**Background**

Builders of gantry robots and feed slides buy horizontal axes driven by a servo motor and its matching driver. They need a new 220 V set that bolts to the gearboxes and cable sets they already hold. The buyer makes electric motors and their controls. Its largest press takes tools up to 700 mm long.

**Goals**

- 2.6 kW: 10 N m continuous at 2500 rpm, 25 N m for short peaks.
- Position feedback of at least 8,000 counts a turn; commands by pulse and direction.
- Bearing life of at least 20,000 h at 2500 rpm, with 490 N pulling sideways at the middle of the shaft key.
- Works cost of the set, without outside cables, at most 250 US dollars.
- 6,000 sets a year.

**Constraints**

- Mains 220 V, three-phase.
- Motor face: 130 mm square, 110 mm h7 pilot, four 9 mm holes on a 145 mm circle. The M8 bolts go in from behind.
- Shaft end: 22 mm h6, ending 57 mm from the face, with a 6 x 6 x 40 mm key and an M6 end thread.
- Motor no longer than 240 mm behind its face, and sealed to IP65.
- Driver for a cabinet wall: at most 100 mm wide, 200 mm high and 210 mm deep, without outside cables but with any door open.
- Set mass at most 15 kg.
- Surroundings up to 40 °C.
- Existing cables end in size 28 round plugs (4 and 15 pins) at the motor. At the driver they end in 15- and 44-pin high-density D-sub plugs and an RJ45 plug.
- The machine has its own stop contactor, and its axes don't fall when power is lost.

The designer's answer:

**1. What the axis asks of the motor**

10 N m x 262 rad/s = 2.6 kW. The peak of 25 N m sizes the current path and the shaft. The side pull of 490 N sizes the bearings. Rectified mains gives a bus of 220 x 1.414 = 311 V, which the winding has to suit.

**2. Ten newton metres in a 240 mm body**

I choose a permanent-magnet motor with neodymium tiles on the rotor. Ferrite has about a third of the remanence. The stack would grow from 85 mm to about 250 mm, longer than the whole motor may be.

The stator is 120 mm outside and 76 mm in the bore, built from 170 sheets of 0.5 mm. The shear at the bore is 10 N m / (2π x 0.038² x 0.085) = 13 kPa, moderate for a motor without a fan. The rotor measures 74.6 mm over its glass-fibre band, which leaves a gap of 0.7 mm.

Eight poles with 36 slots give 72 small cogging steps a turn; 24 slots would give 24 larger ones. Each phase has 12 coils of 7 turns, 84 in all. I estimate 1.0 N m/A hot, so 10 A rated and 25 A at peak, still to be tested. Three 0.8 mm wires make 1.5 mm² of copper, which carries 6.6 A/mm² at rated torque.

**3. Holding the stator when aluminium grows**

The housing is a 6063-T6 extrusion, 135 mm long, with cooling grooves. A cast bore of that length, drafted 1.5°, would leave up to 3.5 mm a side to machine away. Aluminium also keeps the mass down.

The housing is shrunk on with 0.1 mm of interference. It outgrows the steel by 11 x 10⁻⁶ x 120 = 0.0013 mm/K, so the grip is gone after about 76 K. Two bands of epoxy in the bore, each 24 mm wide, then hold the stator, at only 0.02 MPa of shear from 25 N m, and carry its heat.

**4. A shaft end that takes side pull**

- The pull acts 34.5 mm ahead of the face. The bearings' middles lie 10 and 147 mm behind it.
- The front bearing carries 490 x 181.5 / 137 = 649 N and the rear one 159 N.
- A 22 mm shaft end needs a bearing bore above 22 mm, so a 6205 goes in front. With a rating of 14 kN it lasts (14,000 / 649)³ million turns, about 67,000 h. The rotor's own weight, about 18 N there, takes off some 5,000 h.
- Shoulders and circlips fix the front bearing both ways. The rear 6204 slides on a 90 N wave washer, because housing and shaft grow differently.
- The C45 shaft is weakest at the end of its keyway. On the 18.5 mm circle left there, 25 N m gives 20 MPa in torsion and 490 N gives 16 MPa in bending. Tripled for the notch, they make √(48² + 3 x 60²) = 114 MPa; C45 bears about 250 MPa reversed.

**5. Bolts from behind, water kept out**

Housing and rear shield are cross-shaped. Their corner flats stay 8 mm from the mounting bolts' axes, so an M8 cap screw 13 mm across the head fits with its key.

An O-ring of 1.5 mm cord is squeezed to 1.2 mm at each shield. A lip seal runs on the shaft, and 1 mm flat gaskets seal the connector block, both sockets and the rear cover.

**6. Knowing the angle at low cost**

A hollow-shaft incremental encoder of 2500 lines gives 10,000 counts. An absolute one would save the homing run, but the cost aim rules it out. The chosen encoder clamps on the shaft's tail, and a 0.3 mm spring plate stops its body from turning while following run-out.

**7. Losing the driver's heat**

I estimate 100 W of losses, to be tested, and the braking resistor adds up to 40 W. The sink has 18 fins with about 0.11 m² of surface. In still air, at 8 W/m²K, it would rise 140 / (8 x 0.11) = 159 K. A 60 mm fan therefore stands on the cut-down fins, inside the sink's own outline but for its guard and screw heads.

The sink's extrusion also forms the rear mounting plate and carries everything else. A sheet-metal box with a separate sink would add a piece and a joint.

**8. Live and safe boards in one narrow case**

- The power board lies 9 mm from the sink, so that the module, bridge, brake transistor and heat sensor screw straight to the sink.
- The control board lies 35 mm further out and stops 94 mm behind the front. The four bus capacitors hang behind it, 2.9 mm from the case.
- The module is rated 50 A; the peak crest is 25 x 1.414 = 35 A.
- The braking resistor sits under a step in the sink, 7.5 mm from the board. Without the step it would have 1 mm.

**9. Stopping**

The resistor takes 370² / 50 = 2.7 kW for a moment and 40 W on average. The bare rotor holds about 65 J (½ x 0.0019 kg m² x 262²), so it may stop every 2 s. Heavier loads need an outside resistor, for which the mains plug has terminals. The machine's contactor and the enable input cut the power. The axes don't fall without it, so there is no holding brake.

**10. A case without screws**

Four clips, trapped round standoffs, hold the ABS case to the sink. The front panel snaps into the case. This saves screws and time, which the cost aim asks for.

**Making**

- **Laminations:** M400-50A, 1.02 million of each kind a year, from progressive dies. The stator die has four stations at about 122 mm, 490 mm in all. Adding even two for the rotor makes 730 mm, too long for the press, so the rotor sheet has its own die.
- **Shields, encoder cover, connector block:** die-cast A380 with drafted, cored walls, painted, then machined only at seats, joints, holes and threads.
- **Housing, heat sink:** extruded and sawn; the housing is anodised, then both are machined. Their sections stay constant along the length.
- **Shaft:** turned from bar, milled, journals ground. **Balance rings:** turned from hollow bar in non-magnetic 303.
- **Slot liners and wedges:** polyester, creased hot.
- **Case, panel, clips:** moulded in ABS V0, the case and panel with slides. **Display cover:** smoked polycarbonate.
- **Gaskets, labels, insulating sheet:** cut on steel-rule dies. **Dust caps:** compression-moulded nitrile. **Spring plate:** blanked from 301 strip.
- **Boards:** three in FR4, etched, placed and soldered.
- **Bought:** magnets, bearings, seals, encoder, sockets, fan, semiconductors, capacitors, connectors, screws.

**Assembly and service**

1. Weld the stator stack, line, wind, wedge and varnish it. Spread epoxy for the two bands, then shrink the housing over the stack.
2. Press the first balance ring and the welded core on the shaft. Glue the magnets, press on the second ring, wind the band, press on the rear bearing, and balance by drilling the rings.
3. Fit the front bearing in its shield, press the shaft through and clip it, then add seal and key. Lead the rotor into the stator on a guide and fit the rear shield.
4. Fit the connector block. Three phase leads and an earth lead run to the power socket. Clamp the encoder on the shaft's tail, and plug in its lead before its cover closes.
5. On the sink, fit fan, insulating sheet, standoffs, clips, semiconductors and braking resistor. Lower the power board over the semiconductors' pins, tighten all screws, and only then solder.
6. Add control board, case, front panel and plugs. The fan comes out with only panel and case removed.

**Check against the brief**

- **Power and torque, 10 N m at 2500 rpm and 25 N m at peak:** to be tested, with the winding's heat at 40 °C.
- **Feedback:** met, 10,000 counts against 8,000. Position is lost at power-off.
- **Pulse and direction commands:** provided for at the 44-pin port; the processor's program has yet to be written, then to be tested.
- **Bearing life:** fatigue life met by calculation, about 62,000 h against 20,000 h, with the rotor's weight at the front, the more loaded one. The grease may give out sooner; its life has to be worked out at the bearings' running heat.
- **Motor face and shaft end:** met, drawn 130 mm square with 110 h7 pilot and 9 mm holes on 145 mm; shaft 22 h6, 57 mm out, key 6 x 6 x 40, thread M6.
- **Motor length:** met, 213 mm of 240.
- **IP65:** to be tested.
- **Driver size:** met, 83 mm wide over the fan guard. It is 164 mm high, or 175 mm with the door swung fully back, and 188 mm deep with the door open. The limits are 100, 200 and 210 mm.
- **Mass:** met by estimate, 11.5 + 1.8 = 13.3 kg of 15.
- **220 V three-phase:** to be tested at full load. On one phase it gives only half the power.
- **Driver at 40 °C:** to be tested.
- **Cables:** all five connectors match in type and pin count; their wiring is to be tested with the existing cables.
- **Stopping:** cutting the power is met with the machine's contactor; the driver has no safe-torque-off input. The axis then coasts; how far, with its load, is still to be calculated.
- **Cost:** not costed; parts and work must be priced against the 250 US dollars before release. The incremental encoder, the sink as chassis and the snapped case serve it.
- **Volume:** to be tested on the line; the tooling is chosen for 6,000 sets a year.

Weak spots that stay open:

- The separate rotor die scraps the stator's bore slugs, about 3 kg of steel a motor.
- There is no choke, so each bus capacitor carries an estimated 2.7 A of ripple. Its life in the case's heat needs a sum; if that is short, a choke must be added.
- The motor's power socket is rated 25 A, with no margin at peak. If the test shows more current, the winding needs more turns.
- The panel's snap tongues are short and stiff. Bent alone they strain by 1.5 x 1.3 x 0.8 / 4² = 10%, too much for ABS. They must get longer or their hooks lower, and need a trial on first mouldings.

design.py (build123d, millimetres) builds the pieces and their assembly, and ends with product, the parts list, where each made piece names the folder of its shop programs. Its other words: bodies: what moves as one, the first standing still; joins: how the copies of a body hold; joints: a tree, each at 0 in the pose drawn; holds_by: the pair that keeps a setting, or hand, or load; cables: drawn only; order: each copy with the way it comes from, and how far; show: about six seconds of the product at work; stands: false if it is held, hung or bolted down; mounted: what a wall, door or bench holds; bends: pressed aside as the other moves; in_place: wound, tied or threaded where it sits; yearly: how many are made in a year; spec: the ratings, loads, sizes and flows of such a product; drives: what moves each axis. Part 1 of 3:

FILE: design.py
"""AC servo motor 130ST-M10025 (2.6 kW, 10 N m, 2500 rpm, 220 V) with its single-axis drive."""
import math

from build123d import *


# ---- Motor. Its pieces are drawn about the shaft: z runs back from the mounting face, y is up.
FRAME = 130
AXIS_Z = FRAME / 2
FLANGE_T, FLANGE_R = 14, 8
PILOT_D, PILOT_H = 110, 5  # 130 servo flange: pilot 110 h7, four holes on a 145 circle
MOUNT_PCD, MOUNT_HOLE = 145, 9
RECESS_D, RECESS_FLOOR, NOSE_D = 99, 2, 61
RIB_W, RIB_TOP = 4, -3.5
TIE_PCD, TIE_ANGLE, TIE_HOLE, TIE_SEAT_D, TIE_SEAT_H = 136, 59, 5.5, 10, 5.5  # the M5 screws of both shields
TIE_THREAD, PORT_D, VOID_D = 16, 4.2, 8
HOUSING_END, SHIELD_END, MOTOR_END = 149, 161, 213
SIDE_HALF, RELIEF = 42, 49  # half a side of the cross, and where its corner flats end
GROOVE_PITCH, GROOVE_W, GROOVE_DEEP, GROOVES, PLAIN_GROOVES = 5.4, 3.6, 2, 7, 3
FLUTE_PITCH, FLUTE_W, FLUTE_FIRST, FLUTES = 3.2, 2, 51.6, 4
STOCK, DRAFT, CORE_DRAFT, LEAD_IN, ROOT_R, EDGE_BREAK = 0.5, 1.5, 3, 0.5, 0.8, 0.3
BORE_D, BORE_LEAD, RAW_BORE, STOP_D, STOP_L = 120, 0.8, 117.6, 118.4, 5  # the stator's seat and its stop
SPIGOT_D, SPIGOT_H, HOLLOW_D = BORE_D - 0.04, 5, 113.6
O_RING_D, O_RING_CORD, O_GROOVE_D, O_GROOVE_W, O_GROOVE_AT = 117, 1.5, 117.6, 2, 1.3
FRONT_WEB, FRONT_HUB_D, FRONT_HUB_END = 6, 63, 22.5
REAR_WEB, REAR_HUB_D, REAR_HUB_END, TAIL_HOLE = 157, 56, 139.5, 26
INNER_RIB_W, INNER_RIB_H = 3, 4
POCKET_OUT, POCKET_R, POCKET_FLOOR, MOUNT_BOSS = 62.4, 1.3, 4, 15
SIDE_POCKET = [(7, POCKET_OUT, 1.8), (27.5, 55), (27.5, POCKET_OUT)]
REAR_POCKET = [(56, 26.5), (POCKET_OUT, 7, 1.8), (POCKET_OUT, 39.6), (47, 39.6)]
FRONT_POCKET = [*REAR_POCKET[:2], (POCKET_OUT, POCKET_OUT, 5.5), (43, POCKET_OUT), (48, 51.8), (32.5, 51.8), (45, 42)]
SEAL_OD, SEAL_W, SEAL_AT = 40, 5, -4.5
SEAL_END = SEAL_AT + SEAL_W
SEAL_TRACK, SEAL_STOP_D, RING_RELIEF_D, RING_RELIEF = 24.9, 36, 43, 0.5  # 25 h11, so that the bearing slips over it; the seal's shoulder
FRONT_BEARING, FRONT_BEARING_AT = (25, 52, 15), 2.5  # 6205
REAR_BEARING, REAR_BEARING_AT = (20, 47, 14), 140  # 6204
BEARING_RING, BALL_D = 4.3, 7
BORE_CLIP_T, BORE_CLIP_GROOVE, BORE_CLIP_SLOT = 2, 55, 2.15  # DIN 472 52 x 2
SHAFT_CLIP_T, SHAFT_CLIP_GROOVE, SHAFT_CLIP_SLOT = 1.2, 23.9, 1.3  # DIN 471 25 x 1.2
WAVE_OD, WAVE_ID, WAVE_T, WAVE_H = 46.6, 39.2, 0.6, 2.2
FRONT_BEARING_END = FRONT_BEARING_AT + FRONT_BEARING[2]
REAR_BEARING_END = REAR_BEARING_AT + REAR_BEARING[2]
REAR_SEAT_END = REAR_BEARING_END + WAVE_H

SHAFT_D, SHAFT_OUT, SHAFT_STEP = 22, 57, -6  # shaft end 22 h6 with a DIN 6885 key and an M6 centre thread
KEY_W, KEY_L, KEY_FROM_END, KEYWAY_DEEP = 6, 40, 2.5, 3.5
KEYWAY_W = KEY_W - 0.03  # P9
END_THREAD, END_DRILL = 22, 26
KEY_AT = -SHAFT_OUT + KEY_FROM_END + KEY_L / 2
BEARING_FIT, SEAT_FIT, CORE_FIT = 0.01, 0.02, 0.05  # k5 journals, N7 front seat, and the press fit of the rotor core
CORE_KEYWAY, CORE_TAB_W, CORE_TAB_H = 1.9, 5.9, 1.7
COLLAR_D, CORE_BORE, NECK_D, STUB_D, TAIL_D = 33, 30, 26, 16, 9
HUB_AT, TAIL_END, TAIL_THREAD, TAIL_DRILL = 163, 186, 10, 13

LAMINATION, LAMINATIONS, STACK_AT = 0.5, 170, 32
STACK = LAMINATION * LAMINATIONS
STACK_END = STACK_AT + STACK
STATOR_OD, STATOR_ID, WELD_NOTCH = BORE_D + 0.1, 76, 3  # shrink fit
GLUE_BANDS, GLUE_DEEP, GLUE_RAMP = ((42, 66), (83, 107)), 0.1, 1  # epoxy in two bands of the bore holds the stator when the housing is hot
SLOTS, TOOTH_W, SLOT_MOUTH, SLOT_LIP, SLOT_NECK, SLOT_CENTRE = 36, 3.6, 2, 38.8, 39.8, 50.5
SLOT_LEAN = math.radians(180 / SLOTS)
SLOT_R = SLOT_CENTRE * math.sin(SLOT_LEAN) - TOOTH_W / 2
LINER_T, LINER_LEG, LINER_CUFF, STAGGER = 0.25, 10, 2, 0.1  # the stagger of the stack narrows each slot
WEDGE_AT, WEDGE_LEG = 40, 3.5  # the middle of its crown; its legs lap the liner by 3
HEAD_IN, HEAD_OUT, HEAD_GAP, HEAD_H = 39.5, 54, 3, 16  # the end turns
POLES, CORE_D, MAGNET_T, MAGNET_ARC, MAGNET_L, MAGNET_ROWS = 8, 67, 3.5, 38, 28, 3
POLE_KEY_W, POLE_KEY_H, CORE_HOLE, CORE_HOLE_PCD = 3.6, 1, 5, 46
BAND_T, BALANCE_D, BALANCE_T = 0.3, 72, 5
COLLAR_END, SEAT_END = STACK_AT - BALANCE_T, STACK_END + BALANCE_T + 1

ENCODER_D, ENCODER_AT, ENCODER_L, HUB_D, HUB_END = 48, 166.3, 28, 14, 190.5
PLATE_T, PLATE_D, PLATE_HOLE, PLATE_SCREW_R, PLATE_EAR_R, PLATE_EAR_D = 0.3, 54, 24, 17, 32, 9
FLEX_R, FLEX_W, FLEX_ARC, EAR_SLOT_ARC = 24.5, 2, 150, 4  # the slots leave four slender arms, which follow the shaft's run-out
PLATE_AT = ENCODER_AT - PLATE_T
EARTH_AT, EARTH_TURN, LEAD_AT = (0, 9.3), 224, (0, -2)  # in the connector block's floor
LUG_D, LUG_T, LUG_L, LUG_BARREL, TOOTHED_T, LEAD_D = 8, 0.8, 11, 3.4, 0.5, 2.6  # DIN 46234, and the leads of 1.5 mm2
GASKET_T, GASKET_GAP = 1, 0.8
COVER_AT = SHIELD_END + GASKET_GAP
COVER_D, COVER_WALL, COVER_DRAFT, COVER_EDGE = 88, 3, 7, 3
COVER_PCD, COVER_ANGLE, COVER_BOSS, COVER_SEAT, COVER_HOLE = 96, 58, 10, COVER_AT + 5, 4.5
COVER_THREAD, COVER_DRILL = 8, 10.3  # blind
COVER_RIBS, COVER_RIB_OUT, COVER_RIB_END = ((-17, 3), (-11, 3), (0, 12), (11, 3), (17, 3)), 45, 198  # middle and width of each
CHEEK_X, CHEEK_T, CHEEK_TOP = 30.6, 2.7, 47  # the fins beside the upper screws
PEDESTAL_TOP, PEDESTAL_ROOF, PEDESTAL_WALL, PEDESTAL_HOLE = 56, 5.7, 2.4, 27
POWER_SOCKET_AT, SIGNAL_SOCKET_AT = 127, 185
LEAD_HOLE, LEAD_GROMMET_D, LEAD_GROMMET_BARB, LEAD_GROMMET_BORE, FLOOR_HOLE = 10, 13, 11.2, 7, 14
BLOCK_W, BLOCK_H, BLOCK_R = 40, 23.2, 2
BLOCK_ROOM, BLOCK_ROOM_R = 29, 10
BLOCK_FLOOR, BLOCK_FOOT, BLOCK_PITCH, BLOCK_SPOT, BLOCK_SEAT, BLOCK_THREAD, BLOCK_DRILL = 4, 31.4, 17, 6.35, 3.8, 7, 9
PEDESTAL_END = SIGNAL_SOCKET_AT + BLOCK_W / 2
SOCKET_W, SOCKET_T, SOCKET_H, SOCKET_D, SOCKET_BORE, SOCKET_PITCH = 38, 3.5, 23, 36, 30, 30  # YD28 flange socket
SOCKET_BACK_D, SOCKET_BACK, SOCKET_CUP, POWER_PIN = 26, 8, 5, 4.5
GASKET_HOLE, GASKET_EYE, M3_CLEAR, M4_CLEAR, WASHER_T, LARGE_WASHER_T, PLAIN_WASHER_T = 28, 2.6, 3.4, 4.3, 0.8, 0.9, 0.5
CAP_D, CAP_T, CAP_DISH, CAP_PLUG, CAP_TAB_W, CAP_TAB_L = 41, 2, 32, 5, 8, 27.5
STRAP_W, STRAP_T, STRAP_OUT, STRAP_DROP, STRAP_END, STRAP_BLEND, CAP_GRIP = 10, 1.5, 25.5, 9, 17, 4, 0.6
SQUEEZE = (GASKET_T - GASKET_GAP) / 2
LABEL_L, LABEL_W, LABEL_T, LABEL_AT = 42, 31, 0.1, 80
BLOCK_Z = FRAME + GASKET_GAP
POWER_SOCKET_Z = BLOCK_Z + BLOCK_H + GASKET_GAP
SIGNAL_SOCKET_Z = AXIS_Z + PEDESTAL_TOP + GASKET_GAP

# ---- Drive, as it lies: x from the display end, y back from the front, z up from the floor.
DRIVE_AT, DRIVE_TURN = (75.5, 37, 0), 3
LENGTH, DEPTH, HEIGHT = 164, 164, 80
SINK_FRONT, SINK_UNDER, SINK_TOP = 15, 53.5, 58.5
STEP_AT, STEP_UNDER, STEP_TOP, WALL_AT = 135, 60, 63, 160.5
FIN_FIRST, FIN_PITCH, FINS, FIN_T, FRONT_FIN_T, LOW_FINS = 24.6, 8, 17, 1.6, 2, 14
RIPPLE, RIPPLE_PITCH = 0.25, 2
NOTCHES, NOTCH_W, NOTCH_DEEP = (21, 96), 16, 2  # in both ends of the base, for the case's tabs
NOTCH_L, NOTCH_R = 3.5, 2
FOOT_Z, FOOT_IN, FOOT_W = 5.7, 7, 4.5  # M4 mounting slot and hole
FAN_AT, FAN_Z, FAN_S, FAN_T, FAN_P, FAN_ROOM = (74.5, 64.6), 67.5, 60, 10, 50, 61
FAN_HOLE, FAN_BORE, FAN_HUB, FAN_BLADES, FAN_ARMS, FAN_ARM, FAN_WIRE = 4.3, 57, 29, 7, 3, 1.8, 1.2
FAN_SPOT, NOTCH_FROM, FAN_LEAD_AT = 6.35, 31, (37.5, 88.6)
FAN_LEAD_HOLE, GROMMET_D, GROMMET_BORE, GROMMET_LIP, GROMMET_PANEL, GROMMET_ROOM = 8, 12, 5, 1.8, 1.5, 12.7
GUARD_WIRE, GUARD_RINGS, GUARD_RISE, GUARD_EYE = 1.6, (8.3, 14, 20, 26), 2.2, 2.6
PANEL_H, SEAM, WALL, PANEL_EDGE, PANEL_DRAFT, PLAY = 58, 17.5, 2, 1.2, 1, 0.1
CASE_WALL, CASE_DRAFT = 1.6, 0.6
SHUT_OFF = 4  # the lean of faces on which a mould's halves meet
GATE_W, GATE_T, GATE_ROOM = 14, 1.2, 0.7  # the case's gate, in the front edge of its floor, and the panel's pocket for its stub
BELLY = ((102, 0), (108, 5.3), (116, 8.8), (128, 11.1), (142, 12))  # the underside's curve
VENT_FIRST, VENT_PITCH, VENT_W, VENTS, LONG_VENTS, VENT_TOP, VENT_LOW, VENT_SHORT = 27.5, 5.6, 2.8, 24, 14, 42, 12, 17
WINDOW_W, WINDOW_LOW, WINDOW_TOP = 9.5, 44.5, 47.5
LATCH_LOW, LATCH_TOP, LATCH_AT, LATCH_L, TONGUE_OUT, TONGUE_IN = 25.5, 36, 21, 3, 2.1, 3.4
LIPS, LIP_W, LIP_T, LIP_L, LIP_LEAD = (55, 125), 10, 1.2, 3, 0.6
GUSSETS, GUSSET_T, GUSSET_TOP, GUSSET_PLAY = (33, 56, 78), 1.2, 11, 0.15  # they hold the case's floor to the control board's ends
STICKER_D, STICKER_AT = 11, (20.5, 31)
CLIP_IN, CLIP_OFFSET, CLIP_BORE, CLIP_T, CLIP_BARB_W = 9, 6, 6.5, 1.6, 6
CLIP_FACE, CLIP_BARB = 1.8, 1.15  # from the case's outside to the clip's face, and its hook
BAY_W, BAY_H, BAY_DEEP, BAY_STEP, BAY_SLOT, BAY_BACK = 32.5, 49.5, 3, 2, 47.4, 10.5  # the display's recess
PIVOT, PIVOT_D, PIVOT_L = (3.2, 5.5), 2, 1.3
LID_T, LID_GAP, LID_FLANGE, LID_EAR, LID_OPEN, LID_OVER = 1.5, 0.3, 4.5, 3, 90, 16
EAR_MOUTH, EAR_FLARE, EAR_SLIT, EAR_SLIT_L = PIVOT_D - 0.3, 20, 1, 3  # each ear is open, and springs over its pivot as the open cover is pushed on
CATCH_LOW, CATCH_TOP, CATCH, SCOOP_Z, SCOOP_L, SCOOP_W, NAIL_LIP = 14, 22, 0.5, 30, 12, 5, 1.2
LEDGES, LEDGE_W = ((2.6, 13), (36.5, 46.8)), 1.3  # the shut cover lands on them, 1 clear of the keys
DETENT_AT, DETENT_R, DETENT_L = 2.2, 1.1, 4  # clicks over the panel's corner, and holds the cover open
CATCH_X, CATCH_AT, CATCH_T = BAY_W - 0.1, 8, 1  # the edge that the cover's hook drops behind
DIGITS, DIGIT_PITCH, LED_AT, LED_W, LED_L, LED_T = 5, 7.5, (9, 23.7), 10, 37.6, 8
KEYS = [(x, z) for x, rows in ((18.5, 3), (28, 2)) for z in (36.5, 27, 17.5)[:rows]]
KEY_HOLE, TACT_W, TACT_H, TACT_BODY, TACT_BUTTON, TACT_PITCH, TACT_STROKE = 6, 6, 9, 3.5, 3.5, (6.5, 4.5), 0.25
PORT_BAY, PORT_DEEP, PORT_Z = (38, 134, 5.5, 22.5), 3, 14.2
DSUB_FLANGE, DSUB_H, DSUB_NOSE, DSUB_BACK, DSUB_PITCH, DSUB_ROW = 6, 12.5, 6, 15, 2.29, 1.98  # IEC 60807 shells E and B
DSUB_FIRST, DSUB_LEGS = {15: 4.32, 44: 15.52}, 10.9  # contact 1 from the middle, and the legs and the middle row behind the flange
ENCODER_PORT, CONTROL_PORT = (56.3, 25, (5, 5, 5)), (105.2, 47, (15, 15, 14))  # middle, posts apart, contacts a row
JACK_X, JACK_W, JACK_H, JACK_L, JACK_FRONT, JACK_WINDOW = 148.2, 15.8, 14, 21, 1, (16.6, 7.5, 25)  # IEC 60603-7 jack
POLE_PITCH, MOTOR_PLUG, MAINS_PLUG = 7.62, (66.3, 4), (127.8, 6)  # middle, poles
HEADER_FRONT, HEADER_L, HEADER_H, HEADER_EAR, HEADER_PIN_Y = 0.5, 12, 8.6, 5.1, 10.5
PLUG_L, PLUG_H, PLUG_DROP, PLUG_NOSE, PLUG_EAR_SEAT = 15, 15, 1.2, 7.5, 5
CODED_POLE, CODE_W, CODE_H = 2, 1.4, 1.3  # a key in the mains header, which the motor's plug meets wherever it is offered

BOARD_T, BOARD_IN, SHORT_POST, LONG_POST, SHORT_STUD, POST_THREAD, POST_AF = 1.6, 5, 9, 35, 5, 6, 5.5
POWER_TOP = SINK_UNDER - SHORT_POST
POWER_Z = POWER_TOP - BOARD_T
CONTROL_TOP = POWER_Z - LONG_POST
CONTROL_Z = CONTROL_TOP - BOARD_T
DISPLAY_FACE = 11.5
BOARD_END, LEAD_NOTCH = LENGTH - BOARD_IN, (153, 110, 120)  # for the braking resistor's leads
POWER_OUTLINE = [(41, 3), (BOARD_END, 3), (BOARD_END, LEAD_NOTCH[1]), LEAD_NOTCH[:2], LEAD_NOTCH[::2], (BOARD_END, LEAD_NOTCH[2]), (BOARD_END, 158), (BOARD_IN, 158),
                 (BOARD_IN, 18), (41, 18)]
CONTROL_OUTLINE = [(39, 7), (BOARD_END, 7), (BOARD_END, 94), (BOARD_IN, 94), (BOARD_IN, 16), (39, 16)]
DISPLAY_OUTLINE = [(3.8, 4.5), (37.6, 4.5), (37.6, 44.4), (3.8, 44.4)]
BOARD_CORNER, BOARD_HOLE, PIN_OUT = 1, 3.2, 1.5
CLIP_POSTS = [(x, y + CLIP_OFFSET) for y in NOTCHES for x in (CLIP_IN, LENGTH - CLIP_IN)]
SIDE_POSTS = [(x, 84.6) for x in (CLIP_IN, LENGTH - CLIP_IN)]
MIDDLE_POST, BACK_POST = (93, NOTCHES[0] + CLIP_OFFSET), (82, 116.6)
CONTROL_POSTS = [*CLIP_POSTS[:2], *SIDE_POSTS, MIDDLE_POST]
POWER_ONLY_POSTS = [*CLIP_POSTS[2:], BACK_POST]
DISPLAY_SCREWS, DISPLAY_HOLE, BOSS_D, BOSS_HOLE = [(18.5, 9), (34.5, 41.2)], 2.4, 4.6, 1.7
MODULE_AT, MODULE_SIZE, MODULE_SCREWS, MODULE_SEAT = (78, 60.6), (79, 31, 8), 70, 6
BRIDGE_AT, BRIDGE_SIZE = (138, 60.6), (35, 25, 4.6)
CHOPPER_AT, CHOPPER_SIZE, CHOPPER_SHIFT = (138, 84.6), (21, 16, 5), -4.5
CAPACITORS, CAPACITOR_D, CAPACITOR_H = [(28 + 36 * k, 139) for k in range(4)], 35, 26
LINK_AT, HEADER_PITCH, LINK_SOCKET_H, DISPLAY_LINK_X = (12, 56), 2.54, 8.5, 29.6
SENSOR_AT, SENSOR_SIZE, SENSOR_SHIFT = (27, 52.6), (10, 15.5, 4.5), -4.75
RESISTOR_AT, RESISTOR_SIZE, RESISTOR_SCREWS, RESISTOR_TAB = (70, 148.6), (90, 20, 8), 100, 1.5  # under the sink's step
EARTH_POST, EARTH_POST_AF, SCREEN_POST = (104, 28.6), 7, CLIP_POSTS[1]  # they earth the sink, and the ports' shells
FAN_PASS, FAN_PLUG, FAN_PLUG_H, BRAKE_PLUG, BRAKE_PLUG_H = (35.5, 90.2), (17, 113), 8, (140, 114), 16.5
SHEET_T, M3_ACCESS, M4_ACCESS = 0.25, 7, 9


def polar(r, angle):
    return r * math.cos(math.radians(angle)), r * math.sin(math.radians(angle))


def square(pitch, x=0, y=0):
    return [(x + i * pitch / 2, y + j * pitch / 2) for i, j in ((1, 1), (-1, 1), (-1, -1), (1, -1))]


def row(count, pitch, middle=0):
    return [middle + (k - (count - 1) / 2) * pitch for k in range(count)]


def slope(depth, angle):
    return abs(depth) * math.tan(math.radians(angle))


MOUNTS = [polar(MOUNT_PCD / 2, 45 + 90 * k) for k in range(4)]
TIES = [polar(TIE_PCD / 2, TIE_ANGLE + 90 * k) for k in range(4)]
VOIDS = [(y, x) for x, y in TIES]
COVER_SCREWS = [polar(COVER_PCD / 2, a) for a in (COVER_ANGLE, 180 - COVER_ANGLE, 180 + COVER_ANGLE, -COVER_ANGLE)]
PLATE_EARS = [(PLATE_EAR_R, 0), (-PLATE_EAR_R, 0)]
PLATE_SCREWS = [(0, PLATE_SCREW_R), (0, -PLATE_SCREW_R)]
FAN_SCREWS = square(FAN_P, *FAN_AT)
MODULE_HOLES = [(x, MODULE_AT[1]) for x in row(2, MODULE_SCREWS, MODULE_AT[0])]
RESISTOR_HOLES = [(x, RESISTOR_AT[1]) for x in row(2, RESISTOR_SCREWS, RESISTOR_AT[0])]
SINK_M3 = [*CONTROL_POSTS, *POWER_ONLY_POSTS, BRIDGE_AT, CHOPPER_AT, SENSOR_AT]
SINK_M4 = [*MODULE_HOLES, EARTH_POST]

# Pins of the parts that are soldered in, each about its own origin, in the order of their numbers.
MODULE_POWER_PINS = [(x, -18) for x in row(7, 10)]
MODULE_SIGNAL_PINS = [(-27 + HEADER_PITCH * k, 18) for k in (0, 1, 4, 5, 8, 9, *range(12, 22))]
BRIDGE_PINS = [(x, -16) for x in row(5, POLE_PITCH)]
CHOPPER_PINS = [(-19, y) for y in row(3, 5.45)]
CAPACITOR_PINS = [(0, -5), (0, 5)]
SENSOR_PINS = [(x, -15.6) for x in row(2, 2 * HEADER_PITCH)]
FAN_PINS, BRAKE_PINS = [(x, 0) for x in row(2, 2)], [(0, y) for y in row(2, 7.92)]
LINK_PINS = [(x, y) for y in row(10, HEADER_PITCH) for x in row(2, HEADER_PITCH)]
DISPLAY_LINK_PINS = [(x, 0) for x in row(5, HEADER_PITCH)]
DISPLAY_LINK_Z, DISPLAY_SOCKET_Y = CONTROL_TOP + HEADER_PITCH / 2, 26
LED_PINS = [(x, y) for x in row(2, 3 * HEADER_PITCH) for y in row(7, HEADER_PITCH)]
TACT_PINS = [(x, y) for y in row(2, TACT_PITCH[1]) for x in row(2, TACT_PITCH[0])]
JACK_PINS = [(x, 16 + HEADER_PITCH * (k % 2)) for k, x in enumerate(row(8, HEADER_PITCH / 2))]
JACK_LEGS = [(x, 12) for x in row(2, JACK_W - 0.6)]


def header_pins(poles):
    return [(x, HEADER_PIN_Y) for x in row(poles, POLE_PITCH)]


def dsub_contacts(rows):
    """Across, and row. Seen from the front a socket counts from the right, and its middle row begins half a pitch sooner."""
    return [(DSUB_FIRST[sum(rows)] - (k - line % 2 / 2) * DSUB_PITCH, line) for line, count in enumerate(rows) for k in range(count)]


def dsub_pins(rows):
    return [(x, DSUB_FLANGE + DSUB_LEGS + HEADER_PITCH * (1 - line)) for x, line in dsub_contacts(rows)]


def dsub_legs(posts):
    return [(x, DSUB_FLANGE + DSUB_LEGS) for x in row(2, posts)]


def shifted(pins, x, y=0):
    return [(x + a, y + b) for a, b in pins]


# Reference: hole diameter and places, on each board.
POWER_PINS = {
    "J1": (1.6, shifted(header_pins(MAINS_PLUG[1]), MAINS_PLUG[0])), "J2": (1.6, shifted(header_pins(MOTOR_PLUG[1]), MOTOR_PLUG[0])),
    "J3": (1, shifted(LINK_PINS, *LINK_AT)), "PM1": (2.2, shifted(MODULE_POWER_PINS, *MODULE_AT)), "PM1 signals": (1, shifted(MODULE_SIGNAL_PINS, *MODULE_AT)),
    "BR1": (1.6, shifted(BRIDGE_PINS, *BRIDGE_AT)), "Q1": (1.6, shifted(CHOPPER_PINS, *CHOPPER_AT)),
    "J4": (0.8, shifted(FAN_PINS, *FAN_PLUG)), "J5": (M4_CLEAR, [EARTH_POST]), "J6": (1.7, shifted(BRAKE_PINS, *BRAKE_PLUG)), "R2": (1.1, shifted(SENSOR_PINS, *SENSOR_AT)),
    **{f"C{k + 1}": (2, shifted(CAPACITOR_PINS, *at)) for k, at in enumerate(CAPACITORS)}}
CONTROL_PINS = {
    "J1": (1, shifted(dsub_pins(CONTROL_PORT[2]), CONTROL_PORT[0])), "J1 legs": (3, shifted(dsub_legs(CONTROL_PORT[1]), CONTROL_PORT[0])),
    "J2": (1, shifted(dsub_pins(ENCODER_PORT[2]), ENCODER_PORT[0])), "J2 legs": (3, shifted(dsub_legs(ENCODER_PORT[1]), ENCODER_PORT[0])),
    "J3": (0.9, shifted(JACK_PINS, JACK_X)), "J3 legs": (1.6, shifted(JACK_LEGS, JACK_X)),
    "J4": (1, shifted(LINK_PINS, *LINK_AT)), "J5": (1, shifted(DISPLAY_LINK_PINS, DISPLAY_LINK_X, DISPLAY_SOCKET_Y)), "J6": (BOARD_HOLE, [SCREEN_POST])}
DISPLAY_PINS = {
    "DS1": (0.8, shifted(LED_PINS, *LED_AT)), "J1": (1, shifted(DISPLAY_LINK_PINS, DISPLAY_LINK_X, DISPLAY_LINK_Z)),
    **{f"SW{k + 1}": (1, shifted(TACT_PINS, *at)) for k, at in enumerate(KEYS)}}
POWER_HOLES = [(BOARD_HOLE, [*CONTROL_POSTS, *POWER_ONLY_POSTS]), (M4_ACCESS, MODULE_HOLES), (M3_ACCESS, [BRIDGE_AT, CHOPPER_AT, SENSOR_AT]), (FAN_LEAD_HOLE, [FAN_PASS])]
CONTROL_HOLES = [(BOARD_HOLE, [post for post in CONTROL_POSTS if post != SCREEN_POST])]
DISPLAY_HOLES = [(DISPLAY_HOLE, DISPLAY_SCREWS)]

CUT, MIDDLE = Mode.SUBTRACT, [(0, 0)]


# ---- Features that the pieces share


def outline(points, plane=Plane.XY):
    """A closed sketch through (a, b) or (a, b, corner radius)."""
    with BuildSketch(plane) as sketch:
        with BuildLine():
            Polyline(*[p[:2] for p in points], close=True)
        make_face()
        for a, b, radius in (p for p in points if len(p) == 3):
            fillet(sketch.vertices().sort_by_distance((a, b, 0))[0], radius)
    return sketch.sketch


def turned(points, mode=Mode.ADD):
    """Revolves a section of (radius, z) about z."""
    revolve(outline(points, Plane.XZ), Axis.Z, mode=mode)


def prism(points, axis, start, end, mode=Mode.ADD):
    """An outline in (y, z) along "x", or in (x, y) along "z"."""
    plane = {"x": Plane.YZ, "z": Plane.XY}[axis]
    extrude(outline(points, plane.offset(start)), end - start, dir=plane.z_dir, mode=mode)


def slab(x0, x1, y0, y1, z0, z1, mode=Mode.ADD):
    with Locations(((x0 + x1) / 2, (y0 + y1) / 2, (z0 + z1) / 2)):
        Box(abs(x1 - x0), abs(y1 - y0), abs(z1 - z0), mode=mode)


def along(axis, a, b, depth):
    """A place at (x, y) on "z", (x, z) on "y" or (y, z) on "x", with its own z along that axis."""
    return {"z": Location((a, b, depth)), "y": Location((a, depth, b), (-90, 0, 0)), "x": Location((depth, a, b), (0, 90, 0))}[axis]


def rods(d, start, end, at=MIDDLE, mode=Mode.ADD, axis="z"):
    with Locations(*[along(axis, a, b, (start + end) / 2) for a, b in at]):
        Cylinder(d / 2, abs(end - start), mode=mode)


def pegs(d, tip, root, at=MIDDLE, mode=Mode.ADD, axis="z", draft=CORE_DRAFT):
    """Drafted bosses or cored holes: d across at the tip, wider toward the root."""
    radii = (d / 2, d / 2 + slope(root - tip, draft))
    with Locations(*[along(axis, a, b, (tip + root) / 2) for a, b in at]):
        Cone(*(radii if tip < root else radii[::-1]), abs(root - tip), mode=mode)


def blend(radius=ROOT_R, above=-math.inf):
    """Rounds the roots of the last feature."""
    fillet(edges(Select.NEW).filter_by(lambda edge: edge.center().Z > above + 0.01), radius)


def drill_point(d):
    return slope(d / 2, 20)  # 140 degree drills


def tapped(d, core, mouth, thread_end, drill_end, at=MIDDLE):
    """Blind threads along z."""
    rods(d, mouth, thread_end, at, CUT)
    rods(core, thread_end, drill_end, at, CUT)
    pegs(0, drill_end + math.copysign(drill_point(core), drill_end - mouth), drill_end, at, CUT, draft=70)


def tapered(x0, x1, y0, y1, z0, z1, draft, mode=Mode.ADD):
    """A block that is x0 to x1 by z0 to z1 at y0, and narrows toward y1."""
    with BuildSketch(Plane.XZ.offset(-y0)) as sketch:
        with Locations(((x0 + x1) / 2, (z0 + z1) / 2)):
            Rectangle(abs(x1 - x0), abs(z1 - z0))
    extrude(sketch.sketch, abs(y1 - y0), dir=(0, math.copysign(1, y1 - y0), 0), taper=draft, mode=mode)


def wire(d, points, radius):
    """Round wire through points, bent to a radius."""
    with BuildLine() as path:
        FilletPolyline(*points, radius=radius)
    with BuildSketch(Plane(points[0], z_dir=Vector(points[1]) - Vector(points[0]))) as section:
        Circle(d / 2)
    sweep(section.sketch, path.wire())


# ---- The motor's pieces


def cross(corner):
    """The section of housing and rear shield: a square, relieved for the mounting bolts."""
    quarter = [(AXIS_Z, SIDE_HALF, corner), (RELIEF, SIDE_HALF), (SIDE_HALF, RELIEF), (SIDE_HALF, AXIS_Z, corner)]
    return [(x * c - y * s, x * s + y * c, *r) for c, s in ((1, 0), (0, 1), (-1, 0), (0, -1)) for x, y, *r in quarter]


def spigot_section(face, way):
    """From a shield's joint face to the end of its spigot, with the O-ring's groove: (radius, z)."""
    r, root = SPIGOT_D / 2, O_GROOVE_D / 2
    steps = [(r, 0), (r, O_GROOVE_AT), (root, O_GROOVE_AT), (root, O_GROOVE_AT + O_GROOVE_W), (r, O_GROOVE_AT + O_GROOVE_W), (r, SPIGOT_H - LEAD_IN), (r - LEAD_IN, SPIGOT_H)]
    return [(radius, face + way * depth) for radius, depth in steps]


def turn_spigot(face, way):
    inside, beyond = HOLLOW_D / 2 - 2, face + way * (SPIGOT_H + 2)
    turned([(FRAME, face), *spigot_section(face, way), (inside, face + way * SPIGOT_H), (inside, beyond), (FRAME, beyond)], CUT)


def ribs(inner, outer, width, root, tip, angles):
    with BuildSketch(Plane.XY.offset(root)) as sketch:
        for angle in angles:
            with Locations(polar((inner + outer) / 2, angle)):
                Rectangle(outer - inner, width, rotation=angle)
    extrude(sketch.sketch, abs(tip - root), dir=(0, 0, math.copysign(1, tip - root)), taper=CORE_DRAFT)


def shield_pockets(corner, face, floor, mode):
    """Core out a shield's corners from its joint face."""
    for corners in (corner, SIDE_POCKET):
        with BuildSketch(Plane.XY.offset(face)) as pockets:
            with PolarLocations(0, 4):
                add(outline([(*p, POCKET_R)[:3] for p in corners]))
        with BuildPart() as blades:
            extrude(pockets.sketch, floor - face, taper=CORE_DRAFT)
            fillet(blades.edges().filter_by_position(Axis.Z, floor - 0.01, floor + 0.01), 0.6)
        add(blades.part, mode=mode)


def front_casting():
    back, rim, seat = FLANGE_T + STOCK, SPIGOT_D / 2 + STOCK, FRONT_BEARING[1] / 2
    with BuildPart() as casting:
        with BuildSketch(Plane.XY.offset(back)):
            RectangleRounded(FRAME, FRAME, FLANGE_R)
        extrude(amount=-back - STOCK, taper=DRAFT)
        rods(SPIGOT_D - 2, -STOCK, back, mode=CUT)
        turned([(SEAL_OD / 2 - 0.25, -PILOT_H), (NOSE_D / 2, -PILOT_H, 0.8), (NOSE_D / 2 + 0.8, RECESS_FLOOR, 1.5), (RECESS_D / 2 - 0.8, RECESS_FLOOR, 1.5),
                (RECESS_D / 2, -PILOT_H, 0.8), (PILOT_D / 2 + 0.3, -PILOT_H), (PILOT_D / 2 + 0.6, -STOCK, ROOT_R), (rim + 0.2, -STOCK), (rim + 0.2, back),
                (rim - 0.1, back + SPIGOT_H), (HOLLOW_D / 2 + 0.5, back + SPIGOT_H), (HOLLOW_D / 2 - 0.2, FRONT_WEB, 1.5), (FRONT_HUB_D / 2 + 0.5, FRONT_WEB, 1.5),
                (FRONT_HUB_D / 2 - 0.4, FRONT_HUB_END, 0.8), (seat - 0.2, FRONT_HUB_END), (seat - 0.95, FRONT_BEARING_AT + STOCK, ROOT_R),
                (SEAL_STOP_D / 2 - 0.25, FRONT_BEARING_AT + STOCK), (SEAL_STOP_D / 2 - 0.6, SEAL_END - STOCK), (SEAL_OD / 2 - 0.7, SEAL_END - STOCK, 0.6)])
        ribs(NOSE_D / 2 - 1, RECESS_D / 2 + 1, RIB_W + 0.6, RECESS_FLOOR + 0.5, RIB_TOP, range(45, 360, 90))
        blend()
        ribs(FRONT_HUB_D / 2 - 1, HOLLOW_D / 2 + 1, INNER_RIB_W, FRONT_WEB - 0.5, FRONT_WEB + INNER_RIB_H, range(0, 360, 90))
        blend()
        shield_pockets(FRONT_POCKET, back, POCKET_FLOOR, CUT)
        pegs(MOUNT_BOSS, back, POCKET_FLOOR - 1, MOUNTS)
        pegs(MOUNT_HOLE - 2, -STOCK, back, MOUNTS, CUT)
        pegs(TIE_SEAT_D - 1.4, TIE_SEAT_H - STOCK, -STOCK, TIES, CUT, draft=4)
        pegs(TIE_HOLE - 1.6, TIE_SEAT_H - STOCK, back, TIES, CUT)
    return casting.part


def bearing_bore():
    """Circlip groove, bearing seat, and the shoulder that touches its outer ring only, from the back: (radius, z)."""
    seat, groove, relief = (FRONT_BEARING[1] - SEAT_FIT) / 2, BORE_CLIP_GROOVE / 2, RING_RELIEF_D / 2
    return [(seat + LEAD_IN, FRONT_HUB_END), (seat, FRONT_HUB_END - LEAD_IN), (seat, FRONT_BEARING_END + BORE_CLIP_SLOT), (groove, FRONT_BEARING_END + BORE_CLIP_SLOT),
            (groove, FRONT_BEARING_END), (seat, FRONT_BEARING_END), (seat, FRONT_BEARING_AT), (relief, FRONT_BEARING_AT), (relief, FRONT_BEARING_AT - RING_RELIEF),
            (SEAL_STOP_D / 2, FRONT_BEARING_AT - RING_RELIEF)]


def seal_bore():
    """From the shoulder that the seal is pressed home on, out to the front: (radius, z)."""
    return [(SEAL_STOP_D / 2, SEAL_END), (SEAL_OD / 2, SEAL_END), (SEAL_OD / 2, LEAD_IN - PILOT_H), (SEAL_OD / 2 + LEAD_IN, -PILOT_H)]


def flange_outline(z):
    """Half the drafted flange's width at a depth, and the radius of its corners."""
    lean = slope(FLANGE_T + STOCK - z, DRAFT)
    return FRAME / 2 - lean, FLANGE_R - lean


def make_front_shield():
    with BuildPart() as shield:
        add(front_casting())
        turn_spigot(FLANGE_T, 1)
        turned([(0, FRONT_HUB_END), *bearing_bore(), *seal_bore(), (0, -PILOT_H)], CUT)
        turned([(PILOT_D / 2 - LEAD_IN, -PILOT_H), (PILOT_D / 2, LEAD_IN - PILOT_H), (PILOT_D / 2, 0), (FRAME, 0), (FRAME, -PILOT_H)], CUT)
        rods(MOUNT_HOLE, 0, FLANGE_T, MOUNTS, CUT)
        rods(TIE_HOLE, 0, FLANGE_T, TIES, CUT)
        rods(TIE_SEAT_D, 0, TIE_SEAT_H, TIES, CUT)
        mounting_face = shield.edges().filter_by_position(Axis.Z, -0.01, 0.01)
        chamfer(mounting_face.filter_by(lambda edge: (edge @ 0).length > PILOT_D / 2 + 1), EDGE_BREAK)  # its rim and its holes
    return shield.part


def housing_section():
    """The extruded profile, with stock in its bore."""
    with BuildSketch() as section:
        add(outline(cross(1.2)))
        across = [k * GROOVE_PITCH for k in range(-GROOVES, GROOVES + 1)]
        with Locations(*[(s * AXIS_Z, a) for s in (-1, 1) for a in across]):
            SlotOverall(2 * GROOVE_DEEP, GROOVE_W, mode=CUT)
        with Locations(*[(a, s * AXIS_Z) for s in (-1, 1) for a in across if abs(a) > (PLAIN_GROOVES + 0.5) * GROOVE_PITCH]):
            SlotOverall(2 * GROOVE_DEEP, GROOVE_W, rotation=90, mode=CUT)
        flutes = [(i * SIDE_HALF, j * (FLUTE_FIRST + k * FLUTE_PITCH)) for i in (-1, 1) for j in (-1, 1) for k in range(FLUTES)]
        with Locations(*flutes, *[(y, x) for x, y in flutes]):
            Circle(FLUTE_W / 2, mode=CUT)
        Circle(RAW_BORE / 2, mode=CUT)
        with Locations(*TIES):
            Circle(PORT_D / 2, mode=CUT)
        with Locations(*VOIDS):
            Circle(VOID_D / 2, mode=CUT)
    return section.sketch


def stator_seat():
    """From the housing's rear end, through the glue bands, onto the stator's stop: (radius, z)."""
    r, stop = BORE_D / 2, STOP_D / 2
    bands = [p for front, back in GLUE_BANDS[::-1] for p in ((r, back + GLUE_RAMP), (r + GLUE_DEEP, back), (r + GLUE_DEEP, front), (r, front - GLUE_RAMP))]
    return [(r + BORE_LEAD, HOUSING_END), (r, HOUSING_END - BORE_LEAD), *bands, (r, STACK_AT), (stop, STACK_AT - r + stop)]


def shield_seat():
    """From the stator's stop to the housing's front end: (radius, z)."""
    r = BORE_D / 2
    return [(STOP_D / 2, STACK_AT - STOP_L), (r, STACK_AT - STOP_L - 3), (r, FLANGE_T + BORE_LEAD), (r + BORE_LEAD, FLANGE_T)]


def under_block(places):
    """Places in the connector block's floor, as (x, z) on the housing."""
    return [(-x, POWER_SOCKET_AT + y) for x, y in places]


def make_housing():
    with BuildPart() as housing:
        with BuildSketch(Plane.XY.offset(FLANGE_T)):
            add(housing_section())
        extrude(amount=HOUSING_END - FLANGE_T)
        turned([(0, HOUSING_END), *stator_seat(), *shield_seat(), (0, FLANGE_T)], CUT)
        rods(5, FLANGE_T, FLANGE_T + TIE_THREAD, TIES, CUT)
        rods(5, HOUSING_END - TIE_THREAD, HOUSING_END, TIES, CUT)
        for d, places in ((LEAD_HOLE, [LEAD_AT]), (3, square(BLOCK_PITCH)), (4, [EARTH_AT])):
            rods(d, 0, AXIS_Z, under_block(places), CUT, "y")
    return housing.part


def rear_casting():
    front, rim, seat = HOUSING_END - STOCK, SPIGOT_D / 2 + STOCK, REAR_BEARING[1] / 2
    locator = COVER_D / 2 - COVER_WALL - 0.1  # the ring that centres the cover
    with BuildPart() as casting:
        extrude(outline(cross(2), Plane.XY.offset(front)), SHIELD_END - front, dir=(0, 0, 1), taper=DRAFT)
        rods(SPIGOT_D - 2, front, SHIELD_END, mode=CUT)
        turned([(TAIL_HOLE / 2 - 0.5, SHIELD_END), (locator - 3.4, SHIELD_END, ROOT_R), (locator - 3, SHIELD_END + 3), (locator - 0.3, SHIELD_END + 3), (locator, SHIELD_END, 0.6),
                (rim + 0.2, SHIELD_END), (rim + 0.2, front), (rim - 0.1, front - SPIGOT_H), (HOLLOW_D / 2 + 0.5, front - SPIGOT_H), (HOLLOW_D / 2 - 0.2, REAR_WEB, 1.5),
                (REAR_HUB_D / 2 + 0.5, REAR_WEB, 1.5), (REAR_HUB_D / 2 - 0.4, REAR_HUB_END, 0.8), (seat - 0.2, REAR_HUB_END), (seat - 0.9, REAR_SEAT_END - STOCK, ROOT_R),
                (TAIL_HOLE / 2 - 0.1, REAR_SEAT_END - STOCK)])
        ribs(REAR_HUB_D / 2 - 1, HOLLOW_D / 2 + 1, INNER_RIB_W, REAR_WEB + 0.5, REAR_WEB - INNER_RIB_H, range(0, 360, 90))
        blend()
        for d, tip, root, places in ((8, HOUSING_END - 1, REAR_WEB + 0.5, COVER_SCREWS), (7, PLATE_AT, SHIELD_END - 0.5, PLATE_EARS)):
            pegs(d, tip, root, places)
            blend()
        pegs(7, REAR_WEB - INNER_RIB_H - 0.5, REAR_WEB + 0.5, PLATE_EARS)
        pegs(TIE_SEAT_D - 1.4, SHIELD_END - TIE_SEAT_H + STOCK, SHIELD_END, TIES, CUT, draft=4)
        pegs(TIE_HOLE - 1.6, SHIELD_END - TIE_SEAT_H + STOCK, front, TIES, CUT)
        shield_pockets(REAR_POCKET, front, SHIELD_END - POCKET_FLOOR, CUT)
    return casting.part


def rear_bore():
    seat, hole = REAR_BEARING[1] / 2 + 0.01, TAIL_HOLE / 2  # H7: this outer ring floats
    return [(seat + LEAD_IN, REAR_HUB_END), (seat, REAR_HUB_END + LEAD_IN), (seat, REAR_SEAT_END), (hole, REAR_SEAT_END), (hole, SHIELD_END)]


def make_rear_shield():
    with BuildPart() as shield:
        add(rear_casting())
        turn_spigot(HOUSING_END, -1)
        turned([(0, REAR_HUB_END), *rear_bore(), (0, SHIELD_END)], CUT)
        rods(TIE_HOLE, HOUSING_END, SHIELD_END, TIES, CUT)
        rods(TIE_SEAT_D, SHIELD_END - TIE_SEAT_H, SHIELD_END, TIES, CUT)
        tapped(4, 3.3, SHIELD_END, SHIELD_END - COVER_THREAD, SHIELD_END - COVER_DRILL, COVER_SCREWS)
        rods(3, REAR_WEB - INNER_RIB_H - 0.5, PLATE_AT, PLATE_EARS, CUT)
    return shield.part


def cover_block(half, top, end, mode=Mode.ADD, start=COVER_AT):
    """A drafted block on the encoder cover's upper side, half wide and top high at its far end."""
    grow = slope(end - start, DRAFT)
    with BuildSketch(Plane.XY.offset(start)) as sketch:
        RectangleRounded(2 * (half + grow), top + grow, 1.5 + grow, align=(Align.CENTER, Align.MIN))
    with BuildPart() as block:
        extrude(sketch.sketch, end - start, taper=DRAFT)
        fillet(block.edges().group_by(Axis.Z)[-1], ROOT_R)
    add(block.part, mode=mode)


def pedestal_hollow():
    cover_block(BLOCK_W / 2 - PEDESTAL_WALL, PEDESTAL_TOP - PEDESTAL_ROOF, PEDESTAL_END - PEDESTAL_WALL, CUT)


def rib_hollow(wall, mode):  # cores out the wide rib on each side
    with BuildSketch(Plane.XY.offset(COVER_AT)) as sketch:
        RectangleRounded(2 * (COVER_RIB_OUT - wall), COVER_RIBS[2][1] - 2 * wall, 1.8)
    with BuildPart() as core:
        extrude(sketch.sketch, COVER_RIB_END - wall - COVER_AT, taper=DRAFT)
        fillet(core.edges().group_by(Axis.Z)[-1], 0.6)
    add(core.part, mode=mode)


def cover_casting():
    r, lean = COVER_D / 2, slope(MOTOR_END - COVER_AT, COVER_DRAFT)
    with BuildPart() as casting:
        turned([(0, COVER_AT), (r, COVER_AT), (r - lean, MOTOR_END, COVER_EDGE), (0, MOTOR_END)])
        cover_block(BLOCK_W / 2, PEDESTAL_TOP + 0.25, PEDESTAL_END)
        blend(1.2, COVER_AT)
        with BuildSketch(Plane.XY.offset(COVER_AT)):
            for y, width in COVER_RIBS:
                with Locations((0, y)):
                    Rectangle(2 * COVER_RIB_OUT, width)
        extrude(amount=COVER_RIB_END - COVER_AT, taper=1)
        blend(0.6, COVER_AT)
        with BuildSketch(Plane.XY.offset(COVER_AT)):
            with Locations((-CHEEK_X, CHEEK_TOP), (CHEEK_X, CHEEK_TOP)):
                Rectangle(CHEEK_T, CHEEK_TOP / 2, align=(Align.CENTER, Align.MAX))
        extrude(amount=COVER_RIB_END - COVER_AT, taper=1)
        blend(0.6, COVER_AT)
        with BuildSketch(Plane.XY.offset(COVER_AT)):
            for x, y in COVER_SCREWS:
                with Locations((x * 0.92, y * 0.92)):
                    SlotCenterToCenter(0.08 * COVER_PCD, COVER_BOSS + 2 * slope(COVER_SEAT - COVER_AT, DRAFT), rotation=math.degrees(math.atan2(y, x)))
            Rectangle(2 * CHEEK_X, COVER_SCREWS[0][1], align=(Align.CENTER, Align.MIN))
        extrude(amount=COVER_SEAT - COVER_AT, taper=DRAFT)
        turned([(0, COVER_AT), (r - COVER_WALL, COVER_AT), (r - COVER_WALL - lean, MOTOR_END - COVER_WALL, 1.5), (0, MOTOR_END - COVER_WALL)], CUT)
        pedestal_hollow()
        rib_hollow(PEDESTAL_WALL, CUT)
        pegs(PEDESTAL_HOLE - 2.5, PEDESTAL_TOP - 8, PEDESTAL_TOP + 2, [(0, SIGNAL_SOCKET_AT)], CUT, "y")
        pegs(COVER_HOLE, COVER_SEAT, COVER_AT, COVER_SCREWS, CUT)
    return casting.part


def make_encoder_cover():
    with BuildPart() as cover:
        add(cover_casting())
        slab(-BLOCK_W, BLOCK_W, PEDESTAL_TOP, AXIS_Z, COVER_AT, MOTOR_END, CUT)
        rods(PEDESTAL_HOLE, PEDESTAL_TOP - 8, PEDESTAL_TOP, [(0, SIGNAL_SOCKET_AT)], CUT, "y")
        rods(3, PEDESTAL_TOP - 8, PEDESTAL_TOP, square(SOCKET_PITCH, 0, SIGNAL_SOCKET_AT), CUT, "y")
    return cover.part


def block_casting():
    grow = slope(BLOCK_H, 1)
    with BuildPart() as room:
        with BuildSketch(Plane.XY.offset(BLOCK_H)):
            RectangleRounded(BLOCK_ROOM, BLOCK_ROOM, BLOCK_ROOM_R)
        extrude(amount=BLOCK_FLOOR - BLOCK_H, taper=DRAFT)
        fillet(room.edges().group_by(Axis.Z)[0], 0.6)
    with BuildPart() as casting:
        with BuildSketch():
            RectangleRounded(BLOCK_W + 2 * grow, BLOCK_W + 2 * grow, BLOCK_R + grow)
        extrude(amount=BLOCK_H, taper=1)
        pegs(BLOCK_FOOT, -GASKET_GAP, 0)  # stands on the housing, and so sets the gasket's squeeze
        add(room.part, mode=CUT)
        pegs(FLOOR_HOLE, -GASKET_GAP, BLOCK_FLOOR, [LEAD_AT], CUT)
        pegs(M4_CLEAR, -GASKET_GAP, BLOCK_FLOOR, [EARTH_AT], CUT)
        pegs(M3_CLEAR, -GASKET_GAP, BLOCK_FLOOR, square(BLOCK_PITCH), CUT)
        pegs(4, BLOCK_H - BLOCK_DRILL - 3, 0, square(SOCKET_PITCH + 1), CUT)  # cores out the corners
        pegs(1.6, BLOCK_H - 5.5, BLOCK_H, square(SOCKET_PITCH), CUT)
    return casting.part


def make_connector_block():
    with BuildPart() as block:
        add(block_casting())
        rods(BLOCK_SPOT, BLOCK_SEAT, BLOCK_FLOOR + 1, square(BLOCK_PITCH), CUT)  # bare seats, which earth it
        tapped(3, 2.5, BLOCK_H, BLOCK_H - BLOCK_THREAD, BLOCK_H - BLOCK_DRILL, square(SOCKET_PITCH))
    return block.part


def make_block_gasket():
    with BuildPart() as gasket:
        with BuildSketch():
            RectangleRounded(BLOCK_W, BLOCK_W, BLOCK_R)
            Circle(BLOCK_FOOT / 2 + 0.3, mode=CUT)
        extrude(amount=GASKET_T)
    return gasket.part

def make_socket_gasket():
    with BuildPart() as gasket:
        with BuildSketch():
            RectangleRounded(BLOCK_W, BLOCK_W, BLOCK_R)
            Circle(GASKET_HOLE / 2, mode=CUT)
            with Locations(*square(SOCKET_PITCH)):
                Circle(GASKET_EYE / 2, mode=CUT)  # tight on the screws
            with Locations((STRAP_END, 0)):
                Rectangle(STRAP_W, STRAP_W + 0.4, align=(Align.MIN, Align.CENTER), mode=CUT)
        extrude(amount=GASKET_T)
    return gasket.part


def make_cover_gasket():
    r, half, web = COVER_D / 2 - COVER_WALL, BLOCK_W / 2 - 2, 3.3
    with BuildPart() as gasket:
        with BuildSketch():
            Circle(r + web)
            RectangleRounded(2 * (half + web), PEDESTAL_TOP, 2, align=(Align.CENTER, Align.MIN))
            with Locations(*COVER_SCREWS):
                Circle(COVER_HOLE / 2 + web)
            Circle(r, mode=CUT)
            RectangleRounded(2 * half, PEDESTAL_TOP - web - 1, 2, align=(Align.CENTER, Align.MIN), mode=CUT)
            with Locations(*COVER_SCREWS):
                Circle(COVER_HOLE / 2, mode=CUT)
        extrude(amount=GASKET_T)
    return gasket.part


def make_label():
    with BuildPart() as label:
        with BuildSketch():
            RectangleRounded(LABEL_W, LABEL_L, 2)
        extrude(amount=LABEL_T)
    return label.part


def strap_line(depth):
    """The cap's strap in (x, z), from its outside at 0 to its inside at 1."""
    out = STRAP_OUT - depth * STRAP_T
    return Edge.make_spline([(CAP_D / 2 - 2, CAP_T * (1 - depth)), (out, -STRAP_DROP), (BLOCK_W / 2 + 0.8 * (1 - depth), SQUEEZE - SOCKET_H - GASKET_T * (1 - depth))], [(1, 0), (-1, -0.8)])


def make_dust_cap():  # z = 0 on the socket's mouth
    plug, outer, inner = (SOCKET_BORE + CAP_GRIP) / 2, strap_line(0), strap_line(1)
    with BuildSketch(Plane.XZ) as side:  # the strap's end is clamped under the flange, not one with the gasket
        with BuildLine():
            add([outer, inner])
            Line(outer @ 0, inner @ 0)
            Polyline(outer @ 1, (STRAP_END + 0.1, (outer @ 1).Y), (STRAP_END + 0.1, (inner @ 1).Y), inner @ 1)
        make_face()
    with BuildPart() as strap:
        extrude(side.sketch, STRAP_W / 2, both=True)
    with BuildPart() as blends:  # where the strap leaves the disc
        with BuildSketch(Plane.XY.offset(CAP_T + 1)) as plan:
            Circle(CAP_D / 2 - 0.1)
            Rectangle(CAP_D, STRAP_W - 0.2, align=(Align.MIN, Align.CENTER))
            fillet(plan.vertices().filter_by(lambda v: 0 < v.X < CAP_D / 2 and abs(v.Y) < STRAP_W), STRAP_BLEND)
        extrude(amount=-STRAP_DROP)
        extrude(side.sketch, STRAP_W, both=True, mode=Mode.INTERSECT)
    with BuildPart() as cap:
        with BuildSketch() as top:
            Circle(CAP_D / 2)
            with Locations((CAP_TAB_W - CAP_TAB_L, 0)):
                SlotOverall(2 * CAP_TAB_W, CAP_TAB_W)
            fillet(top.vertices().filter_by(lambda v: abs(math.hypot(v.X, v.Y) - CAP_D / 2) < 0.01 and v.X < 0), 2)
        extrude(amount=CAP_T)
        turned([(plug, 0), (plug, 1 - CAP_PLUG), (plug - 0.8, -CAP_PLUG), (plug - 1.8, -CAP_PLUG), (plug - 2, 0)])
        turned([(0, CAP_T), (CAP_DISH / 2, CAP_T), (CAP_DISH / 2 - 2.5, CAP_T - 0.6), (0, CAP_T - 0.6)], CUT)
        add([strap.part, blends.part])
    return cap.part


def shaft_section():
    """The shaft's outside, front to back: (radius, z)."""
    end, front, rear, core = SHAFT_D / 2, (FRONT_BEARING[0] + BEARING_FIT) / 2, (REAR_BEARING[0] + BEARING_FIT) / 2, (CORE_BORE + CORE_FIT) / 2
    track, tail, lead = SEAL_TRACK / 2, TAIL_D / 2 - 0.01, LEAD_IN
    return [(end - 1, -SHAFT_OUT), (end, 1 - SHAFT_OUT), (end, SHAFT_STEP), (track - 1, SHAFT_STEP), (track, SHAFT_STEP + 1),
            (track, FRONT_BEARING_AT - SHAFT_CLIP_SLOT), (front, FRONT_BEARING_AT), (front, FRONT_BEARING_END),
            (COLLAR_D / 2, FRONT_BEARING_END), (COLLAR_D / 2, COLLAR_END), (core, COLLAR_END), (core, SEAT_END - lead), (core - lead, SEAT_END), (NECK_D / 2, SEAT_END),
            (NECK_D / 2, REAR_BEARING_AT), (rear, REAR_BEARING_AT), (rear, REAR_BEARING_END + lead), (rear - lead, REAR_BEARING_END + 2 * lead), (STUB_D / 2, REAR_BEARING_END + 2 * lead),
            (STUB_D / 2, HUB_AT), (tail, HUB_AT), (tail, TAIL_END - lead), (tail - lead, TAIL_END)]


def make_shaft():
    groove = FRONT_BEARING_AT - SHAFT_CLIP_SLOT
    with BuildPart() as shaft:
        turned([(0, -SHAFT_OUT), *shaft_section(), (0, TAIL_END)])
        turned([(SHAFT_CLIP_GROOVE / 2, groove), (COLLAR_D, groove), (COLLAR_D, FRONT_BEARING_AT), (SHAFT_CLIP_GROOVE / 2, FRONT_BEARING_AT)], CUT)
        tapped(6, 5, -SHAFT_OUT, END_THREAD - SHAFT_OUT, END_DRILL - SHAFT_OUT)
        tapped(4, 3.3, TAIL_END, TAIL_END - TAIL_THREAD, TAIL_END - TAIL_DRILL)
        pegs(5, 2.5 - SHAFT_OUT, -SHAFT_OUT, mode=CUT, draft=30)  # centres
        pegs(3.3, TAIL_END - 1.5, TAIL_END, mode=CUT, draft=30)
        with BuildSketch(Plane.XZ.offset(-SHAFT_D / 2)):
            with Locations((0, KEY_AT)):
                SlotCenterToCenter(KEY_L - KEY_W, KEYWAY_W, rotation=90)
        extrude(amount=KEYWAY_DEEP, mode=CUT)
        with BuildSketch(Plane.XZ.offset(CORE_KEYWAY - CORE_BORE / 2)):  # for the laminations' tabs
            SlotCenterPoint((0, SEAT_END), (0, STACK_AT), KEYWAY_W)
        extrude(amount=-2 * CORE_KEYWAY, mode=CUT)
    return shaft.part


def slot_side(radius, inset=0):
    """Half the slot's width at a radius: the teeth have parallel sides."""
    return radius * math.tan(SLOT_LEAN) - (TOOTH_W / 2 + inset) / math.cos(SLOT_LEAN)


def slot_sketch(start, inset=0):
    """A slot along +x, from the points at its inner end to its round bottom."""
    r = SLOT_R - inset
    side = [*start, (SLOT_CENTRE - r * math.sin(SLOT_LEAN), r * math.cos(SLOT_LEAN))]
    other = [(x, -y) for x, y in side]
    with BuildSketch() as slot:
        with BuildLine():
            Polyline(*other[::-1], *side)
            ThreePointArc(side[-1], (SLOT_CENTRE + r, 0), other[-1])
        make_face()
    return slot.sketch


def stator_slot():
    return slot_sketch([(STATOR_ID / 2 - 1.5, SLOT_MOUTH / 2), (SLOT_LIP, SLOT_MOUTH / 2), (SLOT_NECK, slot_side(SLOT_NECK))])


def make_stator_lamination():
    slot = stator_slot()
    with BuildPart() as lamination:
        with BuildSketch():
            Circle(STATOR_OD / 2)
            Circle(STATOR_ID / 2, mode=CUT)
            with PolarLocations(0, SLOTS):
                add(slot, mode=CUT)
            with PolarLocations(STATOR_OD / 2, 4, 45):
                Circle(WELD_NOTCH / 2, mode=CUT)
        extrude(amount=LAMINATION)
    return lamination.part


def lined_slot(inset):
    """The slot as far as its liner reaches, less an inset."""
    x = SLOT_CENTRE - (SLOT_R - inset) * math.sin(SLOT_LEAN) - LINER_LEG * math.cos(SLOT_LEAN)
    return slot_sketch([(x, slot_side(x, inset))], inset)


def make_slot_liner():  # liner and wedge are class F DMD, polyester film between polyester fleeces, drawn as one film
    outside = lined_slot(STAGGER)
    room = slot_sketch([(SLOT_NECK, slot_side(SLOT_NECK, STAGGER + LINER_T))], STAGGER + LINER_T)
    with BuildPart() as liner:
        with BuildSketch():
            add(outside)
            add(room, mode=CUT)
        extrude(amount=STACK + 2 * LINER_CUFF)
    return liner.part


def wedge_side(inset):
    """One face of the wedge, an inset off the tooth: the top of its crown, and the root and the tip of a leg."""
    r, (c, s) = WEDGE_AT * math.sin(SLOT_LEAN) - TOOTH_W / 2 - inset, polar(1, 180 / SLOTS)
    x, y = WEDGE_AT - r * s, r * c
    return (WEDGE_AT - r, 0), (x, y), (x + WEDGE_LEG * c, y + WEDGE_LEG * s)
